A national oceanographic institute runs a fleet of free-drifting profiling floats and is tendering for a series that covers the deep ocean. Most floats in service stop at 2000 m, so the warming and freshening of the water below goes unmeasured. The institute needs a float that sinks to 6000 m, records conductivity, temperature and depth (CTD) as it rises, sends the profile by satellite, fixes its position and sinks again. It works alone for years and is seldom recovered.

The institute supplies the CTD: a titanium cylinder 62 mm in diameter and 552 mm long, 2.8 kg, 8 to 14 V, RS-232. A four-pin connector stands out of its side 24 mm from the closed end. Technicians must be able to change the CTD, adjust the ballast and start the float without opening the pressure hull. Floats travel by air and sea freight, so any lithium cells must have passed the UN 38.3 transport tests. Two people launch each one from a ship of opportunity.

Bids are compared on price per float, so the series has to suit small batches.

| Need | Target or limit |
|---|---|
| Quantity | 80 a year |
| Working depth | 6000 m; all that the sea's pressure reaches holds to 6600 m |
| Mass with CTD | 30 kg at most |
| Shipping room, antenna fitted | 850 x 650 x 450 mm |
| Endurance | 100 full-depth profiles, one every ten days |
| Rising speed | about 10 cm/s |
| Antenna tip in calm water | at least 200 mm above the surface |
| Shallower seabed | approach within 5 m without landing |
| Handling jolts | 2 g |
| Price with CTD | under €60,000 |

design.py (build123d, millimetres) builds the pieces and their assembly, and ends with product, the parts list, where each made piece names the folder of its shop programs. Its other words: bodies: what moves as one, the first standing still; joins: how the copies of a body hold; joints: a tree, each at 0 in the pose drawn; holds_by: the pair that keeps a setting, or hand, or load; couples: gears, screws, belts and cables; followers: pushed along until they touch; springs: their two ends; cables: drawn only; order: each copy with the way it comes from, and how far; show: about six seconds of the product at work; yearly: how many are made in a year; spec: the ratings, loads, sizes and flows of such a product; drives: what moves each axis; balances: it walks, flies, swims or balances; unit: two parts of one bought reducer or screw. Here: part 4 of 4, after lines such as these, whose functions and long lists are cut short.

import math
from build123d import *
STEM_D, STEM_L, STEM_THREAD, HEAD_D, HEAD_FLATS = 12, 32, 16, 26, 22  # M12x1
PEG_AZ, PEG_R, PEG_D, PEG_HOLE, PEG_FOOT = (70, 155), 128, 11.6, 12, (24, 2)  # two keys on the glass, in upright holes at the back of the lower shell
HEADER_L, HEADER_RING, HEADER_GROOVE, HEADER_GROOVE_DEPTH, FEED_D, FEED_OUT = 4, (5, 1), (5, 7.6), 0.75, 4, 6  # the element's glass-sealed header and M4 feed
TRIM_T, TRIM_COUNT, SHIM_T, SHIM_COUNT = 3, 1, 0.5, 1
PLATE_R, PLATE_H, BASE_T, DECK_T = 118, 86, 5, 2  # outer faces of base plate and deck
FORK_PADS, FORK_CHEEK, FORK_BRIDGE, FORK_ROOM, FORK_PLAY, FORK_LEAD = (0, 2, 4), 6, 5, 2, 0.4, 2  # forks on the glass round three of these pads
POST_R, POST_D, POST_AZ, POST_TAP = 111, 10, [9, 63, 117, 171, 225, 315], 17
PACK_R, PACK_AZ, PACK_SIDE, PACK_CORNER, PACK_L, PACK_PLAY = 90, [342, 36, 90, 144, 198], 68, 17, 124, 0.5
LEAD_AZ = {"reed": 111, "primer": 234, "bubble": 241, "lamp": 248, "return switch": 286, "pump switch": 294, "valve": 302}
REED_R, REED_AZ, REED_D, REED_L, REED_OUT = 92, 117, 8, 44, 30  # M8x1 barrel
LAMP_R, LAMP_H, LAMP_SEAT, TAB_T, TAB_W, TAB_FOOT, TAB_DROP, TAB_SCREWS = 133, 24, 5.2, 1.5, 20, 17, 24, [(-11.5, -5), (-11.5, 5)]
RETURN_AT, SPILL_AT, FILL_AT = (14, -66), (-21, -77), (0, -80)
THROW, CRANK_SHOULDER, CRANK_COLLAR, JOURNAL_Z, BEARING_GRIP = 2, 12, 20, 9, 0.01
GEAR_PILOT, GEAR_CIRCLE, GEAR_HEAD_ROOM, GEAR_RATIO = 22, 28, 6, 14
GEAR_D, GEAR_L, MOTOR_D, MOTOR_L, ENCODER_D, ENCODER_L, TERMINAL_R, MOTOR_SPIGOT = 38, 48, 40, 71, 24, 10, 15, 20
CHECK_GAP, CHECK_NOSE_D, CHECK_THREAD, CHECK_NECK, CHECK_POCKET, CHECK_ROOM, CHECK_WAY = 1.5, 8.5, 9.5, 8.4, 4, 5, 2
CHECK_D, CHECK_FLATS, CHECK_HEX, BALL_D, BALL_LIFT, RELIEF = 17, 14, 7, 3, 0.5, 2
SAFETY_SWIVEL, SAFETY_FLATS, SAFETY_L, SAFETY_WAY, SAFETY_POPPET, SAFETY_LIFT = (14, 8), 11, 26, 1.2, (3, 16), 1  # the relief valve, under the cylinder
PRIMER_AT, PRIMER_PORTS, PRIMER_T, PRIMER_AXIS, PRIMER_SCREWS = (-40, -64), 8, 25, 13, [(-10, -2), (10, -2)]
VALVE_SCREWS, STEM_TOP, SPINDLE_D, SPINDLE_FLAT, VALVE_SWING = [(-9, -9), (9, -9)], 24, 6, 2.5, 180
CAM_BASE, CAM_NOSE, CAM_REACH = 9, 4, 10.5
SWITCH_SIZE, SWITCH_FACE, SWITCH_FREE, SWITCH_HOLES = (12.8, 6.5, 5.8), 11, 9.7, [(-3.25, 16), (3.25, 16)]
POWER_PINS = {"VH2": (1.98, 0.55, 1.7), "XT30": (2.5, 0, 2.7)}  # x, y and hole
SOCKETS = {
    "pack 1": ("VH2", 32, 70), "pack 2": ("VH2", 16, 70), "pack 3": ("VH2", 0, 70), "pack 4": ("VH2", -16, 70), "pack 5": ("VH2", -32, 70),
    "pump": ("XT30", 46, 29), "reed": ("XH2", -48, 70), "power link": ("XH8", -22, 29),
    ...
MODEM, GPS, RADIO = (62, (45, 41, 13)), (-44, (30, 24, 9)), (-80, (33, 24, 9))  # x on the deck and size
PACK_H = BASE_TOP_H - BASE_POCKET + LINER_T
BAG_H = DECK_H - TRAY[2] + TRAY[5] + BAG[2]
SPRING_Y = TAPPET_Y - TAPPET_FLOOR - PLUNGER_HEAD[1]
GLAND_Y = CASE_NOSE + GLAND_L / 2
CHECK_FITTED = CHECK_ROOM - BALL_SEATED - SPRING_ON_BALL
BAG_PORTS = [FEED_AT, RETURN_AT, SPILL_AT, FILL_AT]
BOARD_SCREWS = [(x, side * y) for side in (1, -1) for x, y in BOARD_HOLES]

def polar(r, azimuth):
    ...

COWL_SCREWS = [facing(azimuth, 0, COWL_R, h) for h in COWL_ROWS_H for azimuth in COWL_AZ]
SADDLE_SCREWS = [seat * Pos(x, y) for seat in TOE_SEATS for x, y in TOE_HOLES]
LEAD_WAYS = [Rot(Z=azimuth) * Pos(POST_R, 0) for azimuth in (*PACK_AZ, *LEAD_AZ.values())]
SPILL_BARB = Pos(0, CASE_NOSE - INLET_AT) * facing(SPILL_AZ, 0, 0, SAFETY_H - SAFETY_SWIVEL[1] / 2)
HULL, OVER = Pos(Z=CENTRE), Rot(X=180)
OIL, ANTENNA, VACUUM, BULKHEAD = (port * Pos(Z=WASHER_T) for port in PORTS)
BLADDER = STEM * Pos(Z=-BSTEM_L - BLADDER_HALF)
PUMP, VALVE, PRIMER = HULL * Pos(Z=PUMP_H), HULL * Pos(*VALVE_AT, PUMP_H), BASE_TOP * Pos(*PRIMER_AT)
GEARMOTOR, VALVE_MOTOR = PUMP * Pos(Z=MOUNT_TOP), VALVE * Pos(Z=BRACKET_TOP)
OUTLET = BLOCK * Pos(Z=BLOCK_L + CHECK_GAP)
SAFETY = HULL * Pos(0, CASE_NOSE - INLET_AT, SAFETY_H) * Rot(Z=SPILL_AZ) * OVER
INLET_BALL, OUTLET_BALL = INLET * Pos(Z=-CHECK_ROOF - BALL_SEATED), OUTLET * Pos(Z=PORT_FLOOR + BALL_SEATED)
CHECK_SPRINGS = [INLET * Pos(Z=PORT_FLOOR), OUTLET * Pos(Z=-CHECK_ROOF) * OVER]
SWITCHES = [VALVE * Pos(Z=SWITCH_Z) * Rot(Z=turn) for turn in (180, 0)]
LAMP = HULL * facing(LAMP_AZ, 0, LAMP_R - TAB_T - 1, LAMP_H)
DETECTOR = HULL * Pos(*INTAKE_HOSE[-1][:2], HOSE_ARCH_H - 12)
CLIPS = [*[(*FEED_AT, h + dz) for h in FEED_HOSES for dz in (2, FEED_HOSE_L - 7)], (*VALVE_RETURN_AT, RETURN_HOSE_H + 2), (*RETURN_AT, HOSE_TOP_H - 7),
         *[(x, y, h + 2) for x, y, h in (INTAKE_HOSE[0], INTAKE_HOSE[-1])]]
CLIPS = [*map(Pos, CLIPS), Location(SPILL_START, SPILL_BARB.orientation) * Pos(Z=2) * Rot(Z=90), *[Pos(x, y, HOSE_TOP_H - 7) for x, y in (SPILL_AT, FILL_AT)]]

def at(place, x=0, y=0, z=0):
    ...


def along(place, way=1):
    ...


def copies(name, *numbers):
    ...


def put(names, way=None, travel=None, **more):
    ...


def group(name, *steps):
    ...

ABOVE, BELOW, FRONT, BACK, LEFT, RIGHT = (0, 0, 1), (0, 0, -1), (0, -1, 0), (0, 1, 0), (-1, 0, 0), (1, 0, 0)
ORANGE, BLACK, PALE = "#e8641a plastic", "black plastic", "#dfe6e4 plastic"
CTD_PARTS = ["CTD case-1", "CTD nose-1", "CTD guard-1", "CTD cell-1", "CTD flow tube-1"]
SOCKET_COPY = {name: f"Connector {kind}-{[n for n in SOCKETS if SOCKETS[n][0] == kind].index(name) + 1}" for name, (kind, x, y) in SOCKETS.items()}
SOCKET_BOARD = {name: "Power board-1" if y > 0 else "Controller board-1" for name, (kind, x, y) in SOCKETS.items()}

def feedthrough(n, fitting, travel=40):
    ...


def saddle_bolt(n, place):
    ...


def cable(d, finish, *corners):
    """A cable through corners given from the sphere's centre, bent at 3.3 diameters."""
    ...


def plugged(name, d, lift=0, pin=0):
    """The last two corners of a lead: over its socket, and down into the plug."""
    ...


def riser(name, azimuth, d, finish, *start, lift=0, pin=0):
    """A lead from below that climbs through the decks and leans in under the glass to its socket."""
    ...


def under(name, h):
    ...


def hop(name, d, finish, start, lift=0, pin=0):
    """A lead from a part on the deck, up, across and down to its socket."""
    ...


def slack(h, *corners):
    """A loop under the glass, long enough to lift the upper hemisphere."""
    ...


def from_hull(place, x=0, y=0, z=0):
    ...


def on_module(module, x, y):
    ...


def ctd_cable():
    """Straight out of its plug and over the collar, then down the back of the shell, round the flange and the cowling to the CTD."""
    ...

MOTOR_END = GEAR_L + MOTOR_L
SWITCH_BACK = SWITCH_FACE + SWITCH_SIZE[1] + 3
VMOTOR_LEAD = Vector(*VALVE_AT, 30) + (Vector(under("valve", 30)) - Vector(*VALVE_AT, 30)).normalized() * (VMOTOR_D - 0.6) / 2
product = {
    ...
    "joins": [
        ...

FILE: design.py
        *[[name, "Lower hemisphere-1", "glue"] for name in copies("Shell cushion", 4)],
        *[[name, "Upper hemisphere-1", "glue"] for name in copies("Shell cushion", 5, 8)],
        # Keys and forks are placed by a jig on the oil port and the rim, and bonded with elastic polyurethane.
        *[[name, "Lower hemisphere-1", "glue"] for name in copies("Shell key", len(PEG_AZ)) + copies("Chassis fork", len(FORK_PADS))],
        *[[name, "Base plate-1", "glue"] for name in copies("Chassis pad", 5) + copies("Battery liner", 5)], *[[name, "Deck-1", "glue"] for name in copies("Deck pad", 5)],
        *[[foam, pad, "glue"] for foam, pad in zip(copies("Deck foam", 5), copies("Deck pad", 5))],
        *[[pad, pack, "glue"] for pad, pack in zip(copies("Battery pad", 5), copies("Battery pack", 5))],
        ["Antenna mast-1", "Antenna base-1", "glue"], ["Antenna cap-1", "Antenna mast-1", "glue"], ["Antenna element-1", "Antenna mast-1", "glue"],
        ["Bulkhead plug-1", "Bulkhead connector-1", "press"], ["CTD plug-1", "CTD case-1", "press"],  # pushed on, and held by screwed locking sleeves
        ["Cable tie-1", "Upper shell-1", "tie"], ["Cowling tie-1", "Cowling-1", "tie"], *[[name, "Cowling floor-1", "tie"] for name in copies("Wire tie", 2)],
        ["Cowling floor-1", "Cowling-1", "weld"], *[[name, "CTD case-1", "clamp"] for name in copies("CTD clamp", 2)],
        ["Bladder top-1", "Bladder stem-1", "overmould"], ["Bladder bottom-1", "Bladder button-1", "overmould"], *[["Bladder seam-1", name, "overmould"] for name in ("Bladder top-1", "Bladder bottom-1")],
        # The reservoir is high-frequency welded between ring electrodes, whose nests centre its halves.
        ["Reservoir top-1", "Reservoir bottom-1", "weld"], *[[name, "Reservoir bottom-1", "weld"] for name in copies("Reservoir port", len(BAG_PORTS))],
        ["Status lamp-1", "Lamp bracket-1", "glue"],
        *[[name, "Crankshaft-1", "press"] for name in ("Lower bearing inner-1", "Upper bearing inner-1", "Roller inner-1")],
        ["Sun pinion-1", "Pump rotor-1", "press"], ["Tappet bush-1", "Crankcase-1", "press"], ["Ball seat-1", "Inlet valve body-1", "press"], ["Ball seat-2", "Cylinder-1", "press"],
        *[[nut, tube, "crimp"] for nut, tube in zip(copies("Tube nut", 4), ("Hull hose-1", "Pump tube-1", "Pump tube-1", "Hull hose-1"))],  # only the ferrule bites; the nut turns
        *[[hose, barb, "press"] for hose, barbs in (("Feed hose-1", ("Priming pump-1", "Oil filter-1")), ("Feed hose-2", ("Oil filter-1", "Reservoir port-1")),
                                                    ("Return hose-1", ("Valve body-1", "Reservoir port-2")), ("Intake hose-1", ("Priming pump-1", "Inlet valve body-1")),
                                                    ("Relief hose-1", ("Relief valve-1", "Reservoir port-3"))) for barb in barbs],
        ["Fill cap-1", "Reservoir port-4", "press"],
        *[[clip, ("Feed hose-1", "Feed hose-2", "Return hose-1", "Intake hose-1", "Relief hose-1", "Fill cap-1")[k // 2], "clamp"] for k, clip in enumerate(copies("Hose clip", len(CLIPS)))],
        ["Bubble detector-1", "Intake hose-1", "clamp"],
        *[[SOCKET_COPY[name], SOCKET_BOARD[name], "solder"] for name in SOCKETS],
    ],
    "joints": [
        {"name": "pump", "type": "hinge", "on": "hull", "moves": "crank", "at": at(PUMP), "axis": ABOVE},
        {"name": "pump rotor", "type": "hinge", "on": "hull", "moves": "pump rotor", "at": at(GEARMOTOR, z=GEAR_L), "axis": ABOVE},
        {"name": "roller", "type": "hinge", "on": "crank", "moves": "roller", "at": at(PUMP, THROW), "axis": ABOVE},
        {"name": "plunger", "type": "slide", "on": "hull", "moves": "plunger", "at": at(PUMP, y=SPRING_Y), "axis": FRONT, "range": [-THROW, THROW]},
        {"name": "inlet check", "type": "slide", "on": "hull", "moves": "inlet ball", "at": at(INLET_BALL), "axis": BELOW, "range": [0, BALL_LIFT], "holds_by": "load"},
        {"name": "outlet check", "type": "slide", "on": "hull", "moves": "outlet ball", "at": at(OUTLET_BALL), "axis": FRONT, "range": [0, BALL_LIFT], "holds_by": "load"},
        {"name": "relief", "type": "slide", "on": "hull", "moves": "relief poppet", "at": at(SAFETY), "axis": BELOW, "range": [0, SAFETY_LIFT], "holds_by": "load"},
        {"name": "valve", "type": "hinge", "on": "hull", "moves": "valve spindle", "at": at(VALVE), "axis": BELOW, "range": [0, VALVE_SWING]},
        {"name": "pump switch", "type": "slide", "on": "hull", "moves": "pump button", "at": at(SWITCHES[0], y=SWITCH_FACE), "axis": FRONT, "range": [SWITCH_FREE - CAM_REACH, 0]},
        {"name": "return switch", "type": "slide", "on": "hull", "moves": "return button", "at": at(SWITCHES[1], y=SWITCH_FACE), "axis": BACK, "range": [0, CAM_REACH - SWITCH_FREE]},
        {"name": "priming pump", "type": "hinge", "on": "hull", "moves": "priming rotor", "at": at(PRIMER, z=PRIMER_AXIS), "axis": FRONT},
    ],
    "couples": [{"follows": "pump rotor", "drive": "pump", "ratio": GEAR_RATIO, "between": ["Sun pinion-1", "Gearhead output-1"], "unit": True}],
    "followers": [{"joint": "plunger", "between": ["Tappet-1", "Roller outer-1"], "toward": -1},
                  {"joint": "pump switch", "between": ["Switch button-1", "Valve coupling-1"], "toward": -1},
                  {"joint": "return switch", "between": ["Switch button-2", "Valve coupling-1"], "toward": -1}],
    "springs": [{"copy": "Return spring-1", "from": ["plunger", at(PUMP, y=SPRING_Y)], "to": ["hull", at(PUMP, y=GLAND_Y)]},
                *[{"copy": f"Check spring-{n}", "from": ["hull", at(place)], "to": [ball, at(place, z=CHECK_FITTED)]}
                  for n, place, ball in zip((1, 2), CHECK_SPRINGS, ("inlet ball", "outlet ball"))]],
    # The plunger sweeps 112 mm3 a turn over 205 mm3 of dead room: 0.75 mL/s at 400 rpm, and 0.5 mL/s against 600 bar.
    # There the crank takes 1.2 N m mean, 1.85 rms and 3.7 at its peak; the motor gives it 2 for good, and 4.3 at the current trip.
    # At 6000 m the sea is at 613 bar, and the crank's peak 3.8 N m. The relief valve spills to the reservoir at 660 bar (6400 m, 4.1 N m, 14.3 A), before the current trips,
    # and under the ratings of ball valve (690), tube (750) and hull hose (800); the controller stops the pump when it reads that current.
    # The priming pump's 3 bar squeeze any bubble in the chamber to a fifth, so that the plunger still delivers, and the gas dissolves.
    # The valve has no stop: the controller centres it between the two edges of a limit switch. The pump switch feeds the pump's gate driver, so the pump can't run against a shut valve.
    # Oil is let back only at the surface, all of it, by the hull's vacuum; every depth is then reached by pumping, which the encoder measures.
    "drives": [{"joint": "pump", "by": ["Pump motor-1", "Pump rotor-1"], "rated": 2, "peak": 4.3, "speed": 2400},
               {"joint": "valve", "by": ["Valve motor-1", "Valve motor output-1"], "rated": 2, "peak": 3, "speed": 60},
               {"joint": "priming pump", "by": ["Priming pump-1", "Priming rotor-1"], "rated": 0.005, "peak": 0.02, "speed": 18000}],
    # Rails: 15 V, 15 A from five packs, each giving a fifth through its plug, 8 A fuse and blocking diode on the power board; the link cable carries it, fused at 2 A, to the controller board.
    # That board makes 3.3 V, 40 mA for itself. All else is switched: 5 V, 2 A for the modem and 3.3 V, 0.15 A for GPS and radio; 12 V, 0.1 A for the CTD and its RS-232 driver;
    # 3.3 V, 15 mA for encoder and bubble detector; 15 V through the pump switch and the link for the power board's gate driver and amplifier. Asleep the float draws 25 microamps.
    # Pump motor, at 600 bar 4.1 A mean, 6.4 A rms and 13 A peak: 10 A slow fuse, low-side switch and Kelvin-sensed shunt on the power board, 15 A plug, two wires.
    # It starts on a ramp and trips at 15 A. Its encoder: controller, "encoder" plug.
    # Valve motor, 0.4 A: bridge on the controller, "valve" plug; its two limit switches: "pump switch" and "return switch" plugs.
    # Priming pump, 0.2 A: low-side switch on the controller, "primer" plug. Bubble detector and status lamp: controller, plugs of their names.
    # CTD: RS-232 driver and 12 V, "ctd" plug, through the bulkhead connector. Modem (5 V), GPS and radio (3.3 V): plugs of their names; coax from antenna to modem to GPS.
    # Plugs on the controller: 2 pins for switches and lamp, 3 for the 15 V motors, 4 for all that takes 3.3 V, 5 for the CTD, 6 for the modem; spare pins are open.
    # Reed switch, which starts the float: power board, "reed" plug. There is no stop button; a pull-down stops the pump when the watchdog resets the processor.
    "cables": [
        *[riser(f"pack {n}", azimuth, 3, "red plastic", (*polar(POST_R, azimuth), PACK_H + PACK_L + 4), lift=3 * (n in (2, 4))) for n, azimuth in enumerate(PACK_AZ, 1)],
        riser("reed", LEAD_AZ["reed"], 2, "grey plastic", (*polar(REED_R, REED_AZ), REED_L - REED_OUT - PLATE_H), (*polar(REED_R, REED_AZ), -30), under("reed", 25)),
        riser("primer", LEAD_AZ["primer"], 2, "red plastic", from_hull(PRIMER, 0, -41, PRIMER_AXIS + 12), from_hull(PRIMER, 0, -41, 55), under("primer", 20)),
        riser("bubble", LEAD_AZ["bubble"], 2.4, "grey plastic", from_hull(DETECTOR, 0, -7, 5), from_hull(DETECTOR, 0, -26, 5), under("bubble", 12)),
        *[riser("lamp", LEAD_AZ["lamp"], 1.2, finish, from_hull(LAMP, z=-4), from_hull(LAMP, z=-9), under("lamp", LAMP_H), pin=pin)
          for finish, pin in (("red plastic", 1.25), (BLACK, -1.25))],
        riser("valve", LEAD_AZ["valve"], 2, "red plastic", VMOTOR_LEAD, under("valve", 30)),
        riser("pump switch", LEAD_AZ["pump switch"], 2, "blue plastic", from_hull(SWITCHES[0], y=SWITCH_BACK), from_hull(SWITCHES[0], y=SWITCH_BACK + 9),
              from_hull(SWITCHES[0], y=SWITCH_BACK + 9, z=22), under("pump switch", 28)),
        riser("return switch", LEAD_AZ["return switch"], 2, "blue plastic", from_hull(SWITCHES[1], -5, SWITCH_BACK - 1), from_hull(SWITCHES[1], -22, SWITCH_BACK - 1),
              from_hull(SWITCHES[1], -22, -20), under("return switch", 15)),
        hop("pump", 2, BLACK, from_hull(GEARMOTOR, TERMINAL_R, 0, MOTOR_END + 5), 0, POWER_PINS["XT30"][0]),
        hop("pump", 2, "red plastic", from_hull(GEARMOTOR, -TERMINAL_R, 0, MOTOR_END + 5), 0, -POWER_PINS["XT30"][0]),
        hop("encoder", 2.4, "grey plastic", from_hull(GEARMOTOR, 0, -7, MOTOR_END + ENCODER_L), 4),
        hop("modem", 2.4, "grey plastic", on_module(MODEM, 0, -7)), hop("gps", 2.4, "grey plastic", on_module(GPS, 0, -7)), hop("radio", 2.4, "grey plastic", on_module(RADIO, 0, -7)),
        cable(4, "grey plastic", *plugged("power link", 4)[::-1], *plugged("control link", 4)),
        cable(2.4, BLACK, from_hull(BULKHEAD, z=-STEM_L), from_hull(BULKHEAD, z=-STEM_L - 10), *slack(127, (-48, 52), (-48, -55), (30, -55)), *plugged("ctd", 2.4, 8)),
        cable(2.5, "brown plastic", from_hull(ANTENNA, z=-STEM_L - FEED_OUT), *slack(121.5, (0, 0), (-32, 0), (-32, -45), (55, -45), on_module(MODEM, 8, 7)[:2]), on_module(MODEM, 8, 7)),
        cable(1.8, "brown plastic", on_module(MODEM, -8, 7), (*on_module(MODEM, -8, 7)[:2], 110), (*on_module(GPS, 8, 7)[:2], 110), on_module(GPS, 8, 7)),
        ctd_cable(),
    ],
    "order": [
        # The bladder's halves are compression moulded onto stem and button, and its seam onto them
        group("bladder floor", put("Bladder button-1"), put("Bladder bottom-1", in_place="poured")),
        group("bladder", put("Bladder stem-1"), put("Bladder top-1", in_place="poured"), put("@bladder floor", BELOW, 10), put("Bladder seam-1", in_place="poured"), put("Bonded seal-1", ABOVE, 15)),
        put("Lower hemisphere-1"), put(copies("Chassis fork", len(FORK_PADS)), ABOVE, 125), put(copies("Shell key", len(PEG_AZ)), BELOW, 20),
        *feedthrough(1, "Oil fitting-1", 50), put("@bladder", BELOW, 20), put("Tube nut-1", ABOVE, 15), put("Hull hose-1", ABOVE, 20),
        # The three bearings are pressed on by their inner rings, on the bench.
        group("crank", put("Crankshaft-1"), put(["Roller inner-1", "Roller outer-1"], BELOW, 30), put(["Lower bearing inner-1", "Lower bearing outer-1"], BELOW, 15),
              put(["Upper bearing inner-1", "Upper bearing outer-1"], ABOVE, 15)),
        group("pump drive", put("Motor flange-1"), put(["Gearhead-1", "Gearhead output-1", "Sun pinion-1"], ABOVE, 30),
              put(["Pump motor-1", "Pump rotor-1", "Pump encoder-1"], ABOVE, 20), put(copies("Gearhead screw", 4), BELOW, 25)),
        group("inlet valve", put("Inlet valve body-1"), put("Ball seat-1", BELOW, 10)),
        group("cylinder", put("Cylinder-1"), put("Ball seat-2", FRONT, 20), put("Plunger seal-1", BACK, 12), put("Back-up ring-1", BACK, 12), put("Gland-1", BACK, 10),
              put("Copper ring-1", ABOVE, 15), put("Check spring-1", ABOVE, 20), put("Check ball-1", ABOVE, 15), put("@inlet valve", ABOVE, 20),
              put("Copper ring-2", FRONT, 15), put("Check ball-2", FRONT, 20), put("Check spring-2", FRONT, 20), put("Outlet valve body-1", FRONT, 20), put("Tube nut-2", FRONT, 12),
              put("Copper ring-3", BELOW, 15), put(["Relief valve-1", "Relief poppet-1"], BELOW, 20)),
        group("pump", put("Crankcase-1"), put("Tappet bush-1", FRONT, 25), put("@crank", ABOVE, 40), put("@pump drive", ABOVE, 20), put(copies("Motor flange screw", 4), ABOVE, 25),
              put("Tappet-1", FRONT, 30), put("Plunger-1", FRONT, 30), put("Return spring-1", FRONT, 45), put("@cylinder", FRONT, 30), put(copies("Cylinder screw", 4), FRONT, 55),
              put("Pump foot-1", BELOW, 10), put(copies("Foot screw", 4), BELOW, 15)),
        group("valve drive", put("Valve bracket-1"), put(["Valve motor-1", "Valve motor output-1"], ABOVE, 20), put(copies("Valve motor screw", 2), BELOW, 15),
              put("Valve coupling-1", BELOW, 15), put(["Limit switch-1", "Switch button-1"], FRONT, 15), put(["Limit switch-2", "Switch button-2"], BACK, 15),
              put(copies("Switch screw", 4), BELOW, 15), put(["Valve body-1", "Valve ball-1"], BELOW, 60), put(copies("Valve screw", 2), RIGHT, 20),
              put(copies("Set screw", 2), LEFT, 12), put("Tube nut-3", FRONT, 12), put("Tube nut-4", BELOW, 12)),
        group("intake", put("Intake hose-1"), put(copies("Hose clip", 7, 8), BELOW, 10), put("Bubble detector-1", FRONT, 15)),
        group("battery plate", put("Battery plate-1"), put("Lamp bracket-1", BELOW, 10), put(copies("Lamp screw", 2), BELOW, 30), put("Status lamp-1", along(LAMP, -1), 12)),
        group("return line", put("Return hose-1"), put("Hose clip-5", BELOW, 10), put("Hose clip-6", ABOVE, 10)),
        group("relief line", put("Relief hose-1"), put("Hose clip-9", along(SPILL_BARB, -1), 10), put("Hose clip-10", ABOVE, 10)),
        group("reservoir", put("Reservoir bottom-1"), put(copies("Reservoir port", len(BAG_PORTS)), ABOVE, 45), put("Reservoir top-1", ABOVE, 15)),
        group("tray", put("Reservoir tray-1"), put("@reservoir", ABOVE, 65), put(copies("Reservoir nut", len(BAG_PORTS)), BELOW, 30)),

        *[group(board.lower(), put(f"{board}-1"), put([SOCKET_COPY[name] for name in SOCKETS if SOCKET_BOARD[name] == f"{board}-1"], ABOVE, 10)) for board in ("Power board", "Controller board")],
        group("chassis", put("Base plate-1"), put(copies("Battery liner", 5), ABOVE, 10), put(copies("Pack stop", 6), ABOVE, 15), put(copies("Stop screw", 6), BELOW, 15),
              put(copies("Isolator", 4), ABOVE, 10), put("@pump", ABOVE, 20), put(copies("Isolator nut", 4), ABOVE, 55), put("@relief line", along(SPILL_BARB), 15),
              put("@valve drive", ABOVE, 20), put(copies("Bracket screw", 2), BELOW, 20), put("Pump tube-1", FRONT, 20),
              put(["Priming pump-1", "Priming rotor-1"], ABOVE, 15), put(copies("Priming pump screw", 2), BELOW, 15), put("@intake", ABOVE, 20),
              put("Feed hose-1", ABOVE, 15), put("Hose clip-1", ABOVE, 35), put("Hose clip-2", ABOVE, 12), put("Oil filter-1", ABOVE, 15),
              put("Feed hose-2", ABOVE, 15), put("Hose clip-3", ABOVE, 35), put("Hose clip-4", ABOVE, 12),
              put("@return line", ABOVE, 15),
              put("Reed switch-1", BELOW, 20), put(copies("Ring spacer", 6), ABOVE, 10), put("Battery ring-1", ABOVE, 110),
              put(copies("Cage post", 6), ABOVE, 10), put(copies("Post screw", 6), BELOW, 40),
              put("Desiccant-1", BELOW, 10), put("Desiccant screw-1", BELOW, 25),
              put(copies("Battery pack", 5), ABOVE, 130), put(copies("Battery pad", 5), ABOVE, 10), put("@battery plate", ABOVE, 90), put(copies("Deck post", 6), ABOVE, 15),
              put("@tray", ABOVE, 85),  # its ports stand fast; their hoses are pushed home and clipped from the open front
              put("Deck-1", ABOVE, 30), put(copies("Deck screw", 6), ABOVE, 65),
              put(copies("Grommet", len(LEAD_WAYS)), ABOVE, 10),
              put(["Satellite modem-1", "GPS receiver-1", "Serial radio-1"], ABOVE, 25), put(copies("Module screw", 6), ABOVE, 25),
              put(copies("Board spacer", len(BOARD_SCREWS)), ABOVE, 10), put("@power board", ABOVE, 20), put("@controller board", ABOVE, 20),
              put(copies("Board screw", len(BOARD_SCREWS)), ABOVE, 25), put(copies("Chassis pad", 5), BELOW, 10), put(copies("Deck pad", 5), ABOVE, 10), put(copies("Deck foam", 5), ABOVE, 10)),
        put("@chassis", ABOVE, 130),  # first held over the rim in a fixture, while the hull hose is joined to the valve
        # With the valve at return, reservoir, lines and bladder are evacuated through the fill port, which stands over the rim at the open front, and filled there with 640 mL of degassed oil.
        put("Fill cap-1", BELOW, 15), put("Hose clip-11", BELOW, 15),
        group("element", put("Antenna element-1"), put("Header O-ring-1", BELOW, 50)),
        group("antenna", put("Antenna base-1"), put("@element", ABOVE, 70), put("Feed nut-1", BELOW, 10), put("Antenna mast-1", ABOVE, 260), put("Antenna cap-1", ABOVE, 50)),
        group("upper hemisphere", put("Upper hemisphere-1"), *feedthrough(2, "@antenna", 45), *feedthrough(3, "Vacuum port-1"), *feedthrough(4, "Bulkhead connector-1")),
        put("@upper hemisphere", ABOVE, 130),  # pressed down on the deck's foam with 140 N until the vacuum takes over
        put("Plug O-ring-1", along(VACUUM), 10), put("Vacuum plug-1", along(VACUUM), 15),
        put("Butyl strip-1", in_place="wound"), put("Seam tape-1", in_place="wound"),
        put(copies("Shell cushion", 4), BELOW, 20), put(copies("Shell cushion", 5, 8), ABOVE, 20), put("Lower shell-1", BELOW, 250),
        group("upper shell", put("Upper shell-1"), put("Cable tie-1", in_place="tied")), put("@upper shell", ABOVE, 460),
        put(copies("Flange washer", 4), BELOW, 10), put(copies("Flange bolt", 4), BELOW, 35), put(copies("Flange washer", 5, 8), ABOVE, 25), put(copies("Flange nut", 4), ABOVE, 25),
        put("Cowling ring-1", BELOW, 110),
        group("keel", put("Cowling-1"), put("Cowling floor-1", BELOW, 15), put("Bottom wire-1", BELOW, 10), put("Eye screw-1", BELOW, 20), put("Eye nut-1", ABOVE, 15),
              put(copies("Wire tie", 2), in_place="tied"), put("Cowling tie-1", in_place="tied"),
              put(copies("Trim washer", 2), FRONT, 10), put(copies("Trim screw", 2), FRONT, 45), put(copies("Trim washer", 3, 4), BACK, 35), put(copies("Stud nut", 2), BACK, 35),
              put(copies("Clamp backer", 2), ABOVE, 150), put(copies("CTD saddle", 2), FRONT, 40),
              *[step for n, place in enumerate(SADDLE_SCREWS, 1) for step in saddle_bolt(n, place)],
              put(["Clamp nut-1", "Clamp nut-3"], BELOW, 15), put(["Clamp nut-2", "Clamp nut-4"], ABOVE, 15),
              put(CTD_PARTS, FRONT, 60), put(copies("CTD clamp", 2), FRONT, 40), put(copies("Clamp screw", 4), FRONT, 55)),
        put("@keel", BELOW, 110),  # up to the ring's shoulder; the pilot holes in ring and collar are then drilled through the cowling's holes
        *[put(name, along(place), 30) for name, place in zip(copies("Cowling screw", len(COWL_SCREWS)), COWL_SCREWS)],
        put("CTD plug-1", BACK, 25), put("Bulkhead plug-1", along(BULKHEAD), 25),
        *[put(name, BACK, 30) for name in copies("Trim shim", SHIM_COUNT) + copies("Trim weight", TRIM_COUNT)], put(copies("Trim nut", 2), BACK, 25),
    ],
    "show": [{"move": {"valve": VALVE_SWING}, "seconds": 1.2}, {"move": {"valve": 0}, "seconds": 1.2}, {"move": {"priming pump": 1080}, "seconds": 0.6, "steady": True},
             {"move": {"pump": 90, "inlet check": BALL_LIFT}, "seconds": 0.4}, {"move": {"pump": 270, "inlet check": 0, "outlet check": BALL_LIFT}, "seconds": 0.6},
             {"move": {"pump": 1440, "outlet check": 0}, "seconds": 2, "steady": True}],
    "spec": {"grams": 27000, "volts": 15, "watts": 80, "ip": 68, "hot": {"Antenna element-1": 35},  # no heater: it radiates 1.6 W in short bursts
             "work": [{"drive": "pump", "by": "motor", "out": "plunger", "travel": 2 * THROW, "newtons": 1900, "rated": 4300}],
             "loads": [*[{"in": name, "bar": 675} for name in ("Cylinder-1", "Inlet valve body-1", "Outlet valve body-1", "Pump tube-1")],  # the relief valve, fully open
                       *[{"in": name, "bar": 716} for name in ("Hull hose-1", "Oil fitting-1")]],  # the sea at the glass's 7000 m
             "flows": [{"of": "oil", "bar": 660, "in": at(SAFETY, z=-CHECK_THREAD), "out": at(HULL, *SPILL_AT, BAG_H), "open": {"relief": SAFETY_LIFT}, "shut": {"relief": 0}, "bore": 0.8},
                       {"of": "oil", "bar": 613, "in": at(OUTLET, z=CHECK_HEX), "out": at(BLADDER), "open": {"valve": 0}, "shut": {"valve": VALVE_SWING}, "bore": 1},
                       {"of": "oil", "bar": 1, "in": at(BLADDER), "out": at(HULL, *RETURN_AT, BAG_H), "open": {"valve": VALVE_SWING}, "shut": {"valve": 0}, "bore": 1}]},
}
